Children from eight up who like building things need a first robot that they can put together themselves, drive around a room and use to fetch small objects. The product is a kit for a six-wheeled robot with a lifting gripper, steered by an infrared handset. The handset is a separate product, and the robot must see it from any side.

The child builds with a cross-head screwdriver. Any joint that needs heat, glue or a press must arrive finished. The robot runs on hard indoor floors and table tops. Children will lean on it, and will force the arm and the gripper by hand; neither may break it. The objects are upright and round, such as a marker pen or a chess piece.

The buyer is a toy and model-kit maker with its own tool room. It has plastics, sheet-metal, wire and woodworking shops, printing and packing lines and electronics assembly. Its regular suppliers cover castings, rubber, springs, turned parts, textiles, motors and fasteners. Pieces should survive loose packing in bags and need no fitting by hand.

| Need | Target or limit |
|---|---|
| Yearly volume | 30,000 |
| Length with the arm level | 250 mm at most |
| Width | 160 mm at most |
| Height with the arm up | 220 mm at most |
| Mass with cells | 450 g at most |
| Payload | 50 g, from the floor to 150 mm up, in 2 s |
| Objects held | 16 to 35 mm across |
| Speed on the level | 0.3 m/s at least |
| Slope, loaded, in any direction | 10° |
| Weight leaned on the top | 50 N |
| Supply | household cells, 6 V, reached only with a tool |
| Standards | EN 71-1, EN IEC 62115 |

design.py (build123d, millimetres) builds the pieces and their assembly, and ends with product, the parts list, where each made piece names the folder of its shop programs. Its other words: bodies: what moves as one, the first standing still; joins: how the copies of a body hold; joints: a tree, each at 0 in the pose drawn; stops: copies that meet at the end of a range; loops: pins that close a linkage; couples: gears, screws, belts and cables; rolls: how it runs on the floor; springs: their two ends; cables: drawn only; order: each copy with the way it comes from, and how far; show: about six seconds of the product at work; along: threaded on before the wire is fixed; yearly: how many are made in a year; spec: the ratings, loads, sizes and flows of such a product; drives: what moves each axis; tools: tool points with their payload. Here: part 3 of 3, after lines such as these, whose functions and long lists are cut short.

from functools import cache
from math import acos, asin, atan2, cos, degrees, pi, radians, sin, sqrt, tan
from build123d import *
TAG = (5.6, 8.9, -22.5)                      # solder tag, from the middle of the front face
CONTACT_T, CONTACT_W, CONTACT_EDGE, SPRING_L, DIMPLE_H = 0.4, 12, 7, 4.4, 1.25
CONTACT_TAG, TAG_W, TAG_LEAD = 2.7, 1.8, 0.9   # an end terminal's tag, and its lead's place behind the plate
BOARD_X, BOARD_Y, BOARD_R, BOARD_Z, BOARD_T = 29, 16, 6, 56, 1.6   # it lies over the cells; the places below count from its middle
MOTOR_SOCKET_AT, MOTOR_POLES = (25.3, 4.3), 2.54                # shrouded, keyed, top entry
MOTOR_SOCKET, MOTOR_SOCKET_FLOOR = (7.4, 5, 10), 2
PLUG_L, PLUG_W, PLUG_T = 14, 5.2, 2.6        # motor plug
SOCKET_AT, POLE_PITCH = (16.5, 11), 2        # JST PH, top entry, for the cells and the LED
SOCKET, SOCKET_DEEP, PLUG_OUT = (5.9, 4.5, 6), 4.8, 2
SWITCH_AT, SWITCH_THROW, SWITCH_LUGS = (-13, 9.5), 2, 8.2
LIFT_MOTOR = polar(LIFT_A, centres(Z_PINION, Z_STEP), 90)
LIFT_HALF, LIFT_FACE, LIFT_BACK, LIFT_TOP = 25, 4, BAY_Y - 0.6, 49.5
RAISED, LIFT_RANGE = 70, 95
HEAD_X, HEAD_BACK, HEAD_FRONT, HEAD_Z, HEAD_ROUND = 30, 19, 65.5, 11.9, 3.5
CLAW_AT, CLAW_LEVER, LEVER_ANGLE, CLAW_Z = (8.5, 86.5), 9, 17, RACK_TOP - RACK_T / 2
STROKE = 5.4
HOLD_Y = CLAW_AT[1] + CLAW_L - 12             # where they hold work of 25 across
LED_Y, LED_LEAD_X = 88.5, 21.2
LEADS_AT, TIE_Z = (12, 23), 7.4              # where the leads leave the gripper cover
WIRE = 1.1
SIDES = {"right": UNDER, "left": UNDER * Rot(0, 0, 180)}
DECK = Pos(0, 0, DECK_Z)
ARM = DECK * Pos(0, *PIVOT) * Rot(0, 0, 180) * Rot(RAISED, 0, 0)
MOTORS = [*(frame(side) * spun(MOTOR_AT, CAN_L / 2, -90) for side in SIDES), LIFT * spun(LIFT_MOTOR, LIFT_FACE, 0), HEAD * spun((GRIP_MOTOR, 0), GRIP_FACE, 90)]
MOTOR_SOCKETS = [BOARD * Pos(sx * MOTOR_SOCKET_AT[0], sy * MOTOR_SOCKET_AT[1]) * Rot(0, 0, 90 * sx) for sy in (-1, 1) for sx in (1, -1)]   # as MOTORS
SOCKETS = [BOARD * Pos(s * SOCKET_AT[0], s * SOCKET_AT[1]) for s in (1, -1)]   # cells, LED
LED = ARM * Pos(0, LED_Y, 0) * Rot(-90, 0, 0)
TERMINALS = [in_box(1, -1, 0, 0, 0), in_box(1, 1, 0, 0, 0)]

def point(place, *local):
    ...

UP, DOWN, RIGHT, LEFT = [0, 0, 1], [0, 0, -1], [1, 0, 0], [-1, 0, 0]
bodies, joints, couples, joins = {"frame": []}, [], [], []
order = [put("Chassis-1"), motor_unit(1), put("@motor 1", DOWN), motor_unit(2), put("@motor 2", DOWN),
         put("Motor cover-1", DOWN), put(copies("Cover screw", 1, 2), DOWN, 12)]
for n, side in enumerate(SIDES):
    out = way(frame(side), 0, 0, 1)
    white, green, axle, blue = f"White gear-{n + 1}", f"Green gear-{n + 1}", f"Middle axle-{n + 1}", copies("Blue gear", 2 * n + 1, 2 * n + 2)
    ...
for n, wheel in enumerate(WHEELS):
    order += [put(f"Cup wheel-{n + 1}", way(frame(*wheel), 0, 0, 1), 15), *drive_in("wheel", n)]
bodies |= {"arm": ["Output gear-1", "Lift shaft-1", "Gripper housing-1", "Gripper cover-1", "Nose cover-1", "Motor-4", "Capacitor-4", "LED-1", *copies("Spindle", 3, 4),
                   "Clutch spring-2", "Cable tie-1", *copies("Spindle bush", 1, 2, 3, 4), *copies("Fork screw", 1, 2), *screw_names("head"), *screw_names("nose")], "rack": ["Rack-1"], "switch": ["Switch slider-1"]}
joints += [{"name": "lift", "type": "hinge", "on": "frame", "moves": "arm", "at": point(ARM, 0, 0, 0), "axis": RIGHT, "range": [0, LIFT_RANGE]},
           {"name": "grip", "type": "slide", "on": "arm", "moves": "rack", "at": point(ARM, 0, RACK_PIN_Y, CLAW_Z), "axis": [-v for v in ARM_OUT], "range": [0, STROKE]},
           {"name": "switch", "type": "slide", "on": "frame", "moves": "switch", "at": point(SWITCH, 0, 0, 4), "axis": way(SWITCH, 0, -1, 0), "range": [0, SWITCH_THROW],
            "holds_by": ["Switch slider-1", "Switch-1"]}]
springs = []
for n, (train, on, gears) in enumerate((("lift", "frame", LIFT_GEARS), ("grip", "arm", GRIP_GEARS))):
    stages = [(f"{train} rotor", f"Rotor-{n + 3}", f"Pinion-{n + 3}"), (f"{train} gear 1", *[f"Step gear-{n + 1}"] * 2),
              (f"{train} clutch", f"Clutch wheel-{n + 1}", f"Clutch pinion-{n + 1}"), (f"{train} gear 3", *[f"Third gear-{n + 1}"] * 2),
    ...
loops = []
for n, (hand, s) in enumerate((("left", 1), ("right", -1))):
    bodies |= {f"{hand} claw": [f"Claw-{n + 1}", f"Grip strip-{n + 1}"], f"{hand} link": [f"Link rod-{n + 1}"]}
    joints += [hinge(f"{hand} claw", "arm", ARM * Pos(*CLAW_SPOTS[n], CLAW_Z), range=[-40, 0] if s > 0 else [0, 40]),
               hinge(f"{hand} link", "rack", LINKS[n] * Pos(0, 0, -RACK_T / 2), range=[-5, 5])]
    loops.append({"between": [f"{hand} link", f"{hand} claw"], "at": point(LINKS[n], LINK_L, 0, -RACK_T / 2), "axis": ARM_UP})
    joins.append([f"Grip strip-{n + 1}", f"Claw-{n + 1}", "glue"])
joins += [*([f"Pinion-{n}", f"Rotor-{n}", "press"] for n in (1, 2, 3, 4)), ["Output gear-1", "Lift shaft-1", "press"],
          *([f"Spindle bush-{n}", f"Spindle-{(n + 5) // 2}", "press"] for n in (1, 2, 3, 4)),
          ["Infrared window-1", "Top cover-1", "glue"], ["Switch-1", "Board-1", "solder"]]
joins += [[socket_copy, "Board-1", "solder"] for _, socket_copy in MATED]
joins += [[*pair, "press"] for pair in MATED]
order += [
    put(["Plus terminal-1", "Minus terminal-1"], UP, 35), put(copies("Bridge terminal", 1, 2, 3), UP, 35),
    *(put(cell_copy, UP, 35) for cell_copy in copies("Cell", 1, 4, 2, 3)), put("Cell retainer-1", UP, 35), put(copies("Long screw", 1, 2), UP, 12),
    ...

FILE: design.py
def lead(colour, *legs, bend=4):
    """A wire through corners, each rounded; a leg is (body, place, corners). From one body to the next it hangs free."""
    corners = [(body, (place * Pos(*c)).position) for body, place, points in legs for c in points]
    first, last = corners[0][1], corners[-1][1]
    through = [(*corners[0], corners[1][1] - first)]
    for (behind, before), (body, at), (ahead, after) in zip(corners, corners[1:], corners[2:]):
        into, onward = at - before if behind == body else after - at, after - at if ahead == body else at - before
        reach = min(bend * tan(radians(into.get_angle(onward)) / 2), into.length / (1 if before == first else 2), onward.length / (1 if after == last else 2))
        for spot, heading in ((at - into.normalized() * reach, into), (at + onward.normalized() * reach, onward)):
            if min((spot - through[-1][1]).length, (spot - last).length) > 0.9:
                through.append((body, spot, heading))
    through.append((*corners[-1], last - corners[-2][1]))
    return {"d": WIRE, "finish": f"{colour} plastic", "through": [[body, [round(v, 2) for v in at], [round(v, 3) for v in heading.normalized()]] for body, at, heading in through]}


def tag(n, side):
    return "arm" if n == 4 else "frame", MOTORS[n - 1], [(side * (TAG[0] + 0.5), TAG[1], TAG[2])]


def body_run(*corners):
    return "frame", DECK, corners


def arm_run(*corners):
    return "arm", ARM, corners


SLACK_Z = (36.7, 44, 51.6)                   # the leads lie folded in three layers under the board, so that the top cover can be laid aside


def to_motor_plug(n, side, x):
    """Rearward at x under the board, through two folds, and up into the front (-1) or rear pole of a motor's plug."""
    at = MOTOR_SOCKETS[n - 1].position
    s, y, (low, middle, high) = at.X / abs(at.X), at.Y + side * MOTOR_POLES / 2, SLACK_Z
    return body_run((x, y, high), (s * 19, y, high), (s * 19, y, middle), (s * 1.5, y, middle), (s * 1.5, y, low), (at.X, y, low), (at.X, y, BOARD_Z - MOTOR_SOCKET_FLOOR - PLUG_L))


def to_plug(n, side, z):
    """Up from the height z into the left (-1) or right pole of the cells' plug or the LED's."""
    at = SOCKETS[n - 1].position
    return body_run(*((at.X + side * POLE_PITCH / 2, at.Y, level) for level in (z, BOARD_Z - SOCKET[2] - PLUG_OUT)))


def from_window(n, side):
    """A drive motor's lead, under the lift segment and up between that and the cells."""
    x = (1, -1)[n - 1] * (7.6 - 0.65 * side)
    return body_run((x, -13, 4.2), (x, 0, 4.2), (x, 0, SLACK_Z[2])), to_motor_plug(n, side, x)


def over_lift_joint(x, z, inside):
    """Up through the tie and out of the gripper cover, in a slack loop over the lift segment, and in through the top cover's slot."""
    x, y = LEADS_AT[0] + x, LEADS_AT[1]
    return arm_run((x, y, z), (x, y, HEAD_Z + 2)), body_run((inside - 4, -18, 74), (inside - 4, -18, 88), (inside, -8, 88), (inside, -8, SLACK_Z[2]))


def from_terminal(n):
    """From an end terminal's tag up the slit in the wall."""
    return "frame", TERMINALS[n - 1], [(0, CONTACT_W / 2, -TAG_LEAD), (0, 28 + 1.3 * n, -TAG_LEAD)]


# Rails: 6 V from four AA cells, through a MOSFET against reversed cells, a second that the slide switch turns on and a resettable fuse that holds 1.5 A,
# feeds two DRV8833 dual bridges on cooling pads; 3.3 V, 20 mA, from its regulator feeds the controller and the infrared receiver.
# Motor at 3 V: 12300 rpm and 0.15 A free, 3.5 mN m and 2.1 A stalled, 1.8 mN m an ampere; each has 100 nF across its tags. The wheels' gears pass 73%, the arm's 59%.
# Wheels, pulsed to 3 V at most: 0.66 A at the rated 0.025 N m; the bridge's limit of 1.65 A gives the peak of 0.07.
# Lift and grip, pulsed to 2 V: 0.37 A at their ratings, 0.43 A where the clutches slip, limit 0.75 A. All four at their ratings take 1.0 A from the cells.
# Each chip has one wheel motor and one arm motor, and loses 0.3 W at the ratings (17 K) and 1.4 W with a wheel held (80 K). Wires are AWG 26.
# Motor plug 1 right wheels, 2 left wheels, 3 lift, 4 grip; plug 1 cells, 2 LED (15 mA). The switch cuts all drives; there are no brakes or encoders.
cables = [
    lead("green", tag(1, -1), body_run((-6.5, -22, -11.5), (1.5, -21.8, -4), (5, -22.6, 4.2)), *from_window(1, -1)),
    lead("yellow", tag(1, 1), body_run((-5.5, -20.7, -4), (-1, -20.5, -2.4), (2.5, -21, 4.2)), *from_window(1, 1)),
    lead("#1b3fa0", tag(2, -1), body_run((15, 22.3, -14), (14.4, 22.3, -1.2), (10.8, 16.5, -0.5), (9.6, 11.5, 0.7), (5.1, 4, 0.7), (5.1, -4, 0.7), (9.6, -11.5, 0.7),
                                          (10.6, -17, -0.7), (8.6, -22.4, -2), (2, -25.3, -2.6), (-2.5, -24.8, -1.5), (-5.8, -23, 4.2)), *from_window(2, -1)),
    lead("red", tag(2, 1), body_run((7.8, 20.6, -11.5), (13, 26, -11.5), (13.6, 24.2, -2.6), (8.8, 17, -0.5), (8.2, 11.8, 0.7), (3.8, 4.2, 0.7), (3.8, -4.2, 0.7), (8.2, -11.8, 0.7),
                                     (9.2, -17, -0.7), (7.6, -21.3, -2), (2.5, -23.8, -2.2), (-1, -23.4, -1), (-4.2, -22.3, 4.2)), *from_window(2, 1)),
    lead("red", from_terminal(1), body_run((28.1, 17.5, 41.7), (28.1, 28, 39), (20, 33, 37), (-20, 33, 37), (-20, 28.5, 44.4)), to_plug(1, -1, 44.4)),
    lead("black", from_terminal(2), body_run((23, 35, 43), (-14, 37, 43), (-14, 28.5, 42.8)), to_plug(1, 1, 42.8)),
    *(lead(colour, tag(3, side), body_run((x, LIFT_MOTOR[0] + side * 6.1, 46.5), (x, 4, 46.5), (x, 12, SLACK_Z[2])), to_motor_plug(3, side, x))
      for colour, side, x in (("orange", -1, LIFT_FACE - 0.7), ("white", 1, LIFT_FACE - 2))),
    lead("purple", tag(4, 1), arm_run((-8, HEAD_BACK + 2.9, 6.1), (2, HEAD_BACK + 2.9, -1)), *over_lift_joint(-1.9, -1, -1.7), to_motor_plug(4, 1, -1.7)),
    lead("grey", tag(4, -1), arm_run((2, HEAD_BACK + 2.9, -6.1)), *over_lift_joint(-0.65, -6.1, -3), to_motor_plug(4, -1, -3)),
    *(lead(colour, ("arm", LED, [(side * 1.27, 0, -3.5)]),
           arm_run((side * 1.27, 77, z), (9, 70.5, z), (LED_LEAD_X, 70.5, z), (LED_LEAD_X, 62, z), (23.6, 57.5, z), (23.6, 37.5, z), (LEADS_AT[0] + x + 2, 31, z)),
           *over_lift_joint(x, z, inside), body_run((inside, 3, SLACK_Z[2]), (inside, 3, high), (24 + side, 3, high), (24 + side, 6.5, low)), to_plug(2, -side, low))
      for colour, x, side, z, inside, high, low in (("red", 0.65, 1, 2.1, -4.3, 44.9, 36.2), ("black", 1.9, -1, 0.8, -5.6, 43.6, 37.5))),
]

YELLOW, DARK, STEEL = "#e2b007 plastic", "#15172a plastic", "zinc steel"
MOTOR = "FA-130 motor 3 V 2 W 12300 rpm, knurled shaft"
CONTACT = {"material": "spring steel", "finish": "nickel", "flexible": True, "grams": 0.8}


def made(name, material, finish, **more):
    return {name: {"folder": name.lower().replace(" ", "_"), "material": material, "finish": finish, **more}}


product = {
    "name": "Six-wheeled infrared kit robot with gripper",
    "yearly": 30000,
    "pieces": {
        **{k: v for name in ("Chassis", "Motor cover", "Top cover", "Gripper cover", "Nose cover") for k, v in made(name, "ABS", YELLOW).items()},
        **{k: v for name in ("Inner plate", "Outer plate", "Skid bracket A", "Skid bracket B", "Axle post", "Cup wheel", "Cell retainer", "Lift housing", "Lift cover",
                             "Gripper housing", "Link rod", "Claw") for k, v in made(name, "ABS", DARK).items()},
        **{k: v for name in ("Pinion", "White gear", "Step gear", "Clutch wheel", "Third gear", "Final gear", "Spindle bush", "Rack") for k, v in made(name, "acetal (POM)", "#e3e6dc plastic").items()},
        **made("Green gear", "acetal (POM)", "#0d7a55 plastic"), **made("Blue gear", "acetal (POM)", "#62aeb4 plastic"),
        **made("Orange gear", "acetal (POM)", "#ee8410 plastic"), **made("Output gear", "acetal (POM)", "#ee8410 plastic"),
        **made("Clutch pinion", "PA6", "#15172a plastic"), **made("Clutch spring", "stainless steel 304", "stainless steel"),
        **{k: v for name in ("Middle axle", "Corner axle", "Lift shaft") for k, v in made(name, "cold-heading steel C10C", "nickel").items()},
        **made("Infrared window", "PC", "#3a1420 plastic"), **made("Grip strip", "rubber", "black rubber"), **made("Board", "FR4", "green"),
        "Motor": {"bought": MOTOR, "material": "steel", "finish": STEEL, "grams": 11},
        "Rotor": {"bought": MOTOR, "material": "steel", "finish": STEEL, "grams": 6},
        "Capacitor": {"bought": "ceramic disc capacitor 100 nF 50 V", "finish": "#c98a3a plastic", "grams": 0.2},
        "Eyelet": {"bought": "brass eyelet 3.7 x 4.5", "material": "brass", "finish": "brass", "grams": 0.18},
        "Spindle": {"bought": "ISO2338 2x24"},

        "Screw": {"bought": "TAPPING 2.2x6.5"}, "Long screw": {"bought": "TAPPING 2.2x9.5"}, "Fork screw": {"bought": "TAPPING 2.2x13"}, "Cover screw": {"bought": "TAPPING 1.7x6"},
        "Cable tie": {"bought": "cable tie 2.5 x 100", "material": "PA6", "finish": "black plastic", "grams": 0.1},
        "Cell": {"bought": "CELL AA", "grams": 23},
        "Bridge terminal": {"bought": "AA double spring contact", **CONTACT},
        "Plus terminal": {"bought": "AA positive contact with solder tag", **CONTACT},
        "Minus terminal": {"bought": "AA negative spring contact with solder tag", **CONTACT},
        "Motor plug": {"bought": "2-pole keyed plug 2.54 mm 3 A", "material": "PA6", "finish": "black plastic", "grams": 0.3},
        "Motor socket": {"bought": "2-pole shrouded upright header 2.54 mm 3 A", "material": "PA6", "finish": "black plastic", "grams": 0.4},
        "Socket": {"bought": "JST B2B-PH-K socket 2 A", "material": "PA6", "finish": "white plastic", "grams": 0.2},
        "Plug": {"bought": "JST PHR-2 plug 2 A", "material": "PA6", "finish": "white plastic", "grams": 0.1},
        "Switch": {"bought": "slide switch SPDT 8.8 x 4.4, 0.1 A 12 V", "material": "steel", "finish": STEEL, "grams": 0.6},
        "Switch slider": {"bought": "slide switch SPDT 8.8 x 4.4, 0.1 A 12 V", "material": "PA6", "finish": "black plastic", "grams": 0.1},
        "LED": {"bought": "LED 5", "finish": "clear"},
    },
    "bodies": bodies,
    "joins": joins,
    "joints": joints,
    "stops": [{"joint": "switch", "at": at, "between": ["Switch slider-1", "Switch-1"]} for at in (0, SWITCH_THROW)] + [
        {"joint": "lift", "at": 0, "between": ["Gripper cover-1", "Lift housing-1"]}, {"joint": "lift", "at": LIFT_RANGE, "between": ["Gripper housing-1", "Lift housing-1"]},
        {"joint": "grip", "at": 0, "between": ["Grip strip-1", "Grip strip-2"]}, {"joint": "grip", "at": STROKE, "between": ["Rack-1", "Gripper housing-1"]}],
    "springs": springs,
    "loops": loops,
    "couples": couples,
    "drives": [
        *({"joint": f"{side} wheels", "by": [f"Motor-{n + 1}", f"Rotor-{n + 1}"], "rated": 0.025, "peak": 0.07, "speed": 1150} for n, side in enumerate(SIDES)),
        {"joint": "lift", "by": ["Motor-3", "Rotor-3"], "rated": 0.12, "peak": 0.15, "speed": 70},   # peak: where the clutch slips
        {"joint": "grip", "by": ["Motor-4", "Rotor-4"], "rated": 12, "peak": 15, "speed": 12},
    ],
    "tools": [{"on": "Gripper housing-1", "at": point(ARM, 0, HOLD_Y, CLAW_Z), "payload_kg": 0.05}],
    "rolls": {"along": [0, -1, 0], "wheels": [[name, next(c for c in parts if c.startswith("Cup"))] for name, parts in bodies.items() if name.endswith("wheels")],
              "driven_by": "right wheels"},
    "cables": cables,
    "order": order,
    "show": [
        {"move": {"lift": LIFT_RANGE, "grip": STROKE}, "seconds": 2},
        {"move": {"right wheels": 270, "left wheels": 270}, "seconds": 1},
        {"move": {"grip": 0.8}, "light": True, "seconds": 0.7},
        {"move": {"lift": 35}, "seconds": 1.3},
        {"move": {"right wheels": -180, "left wheels": -180}, "seconds": 1.2},
    ],
    "spec": {"grams": 380, "volts": 6,
             "loads": [{"joint": "lift", "newton_metres": 0.47}, {"joint": "grip", "newtons": 54},   # where the clutches yield to a hand
                       {"on": "Claw-1", "newtons": 0.5, "way": DOWN}, {"on": "Top cover-1", "newtons": 50, "way": DOWN}]},
}
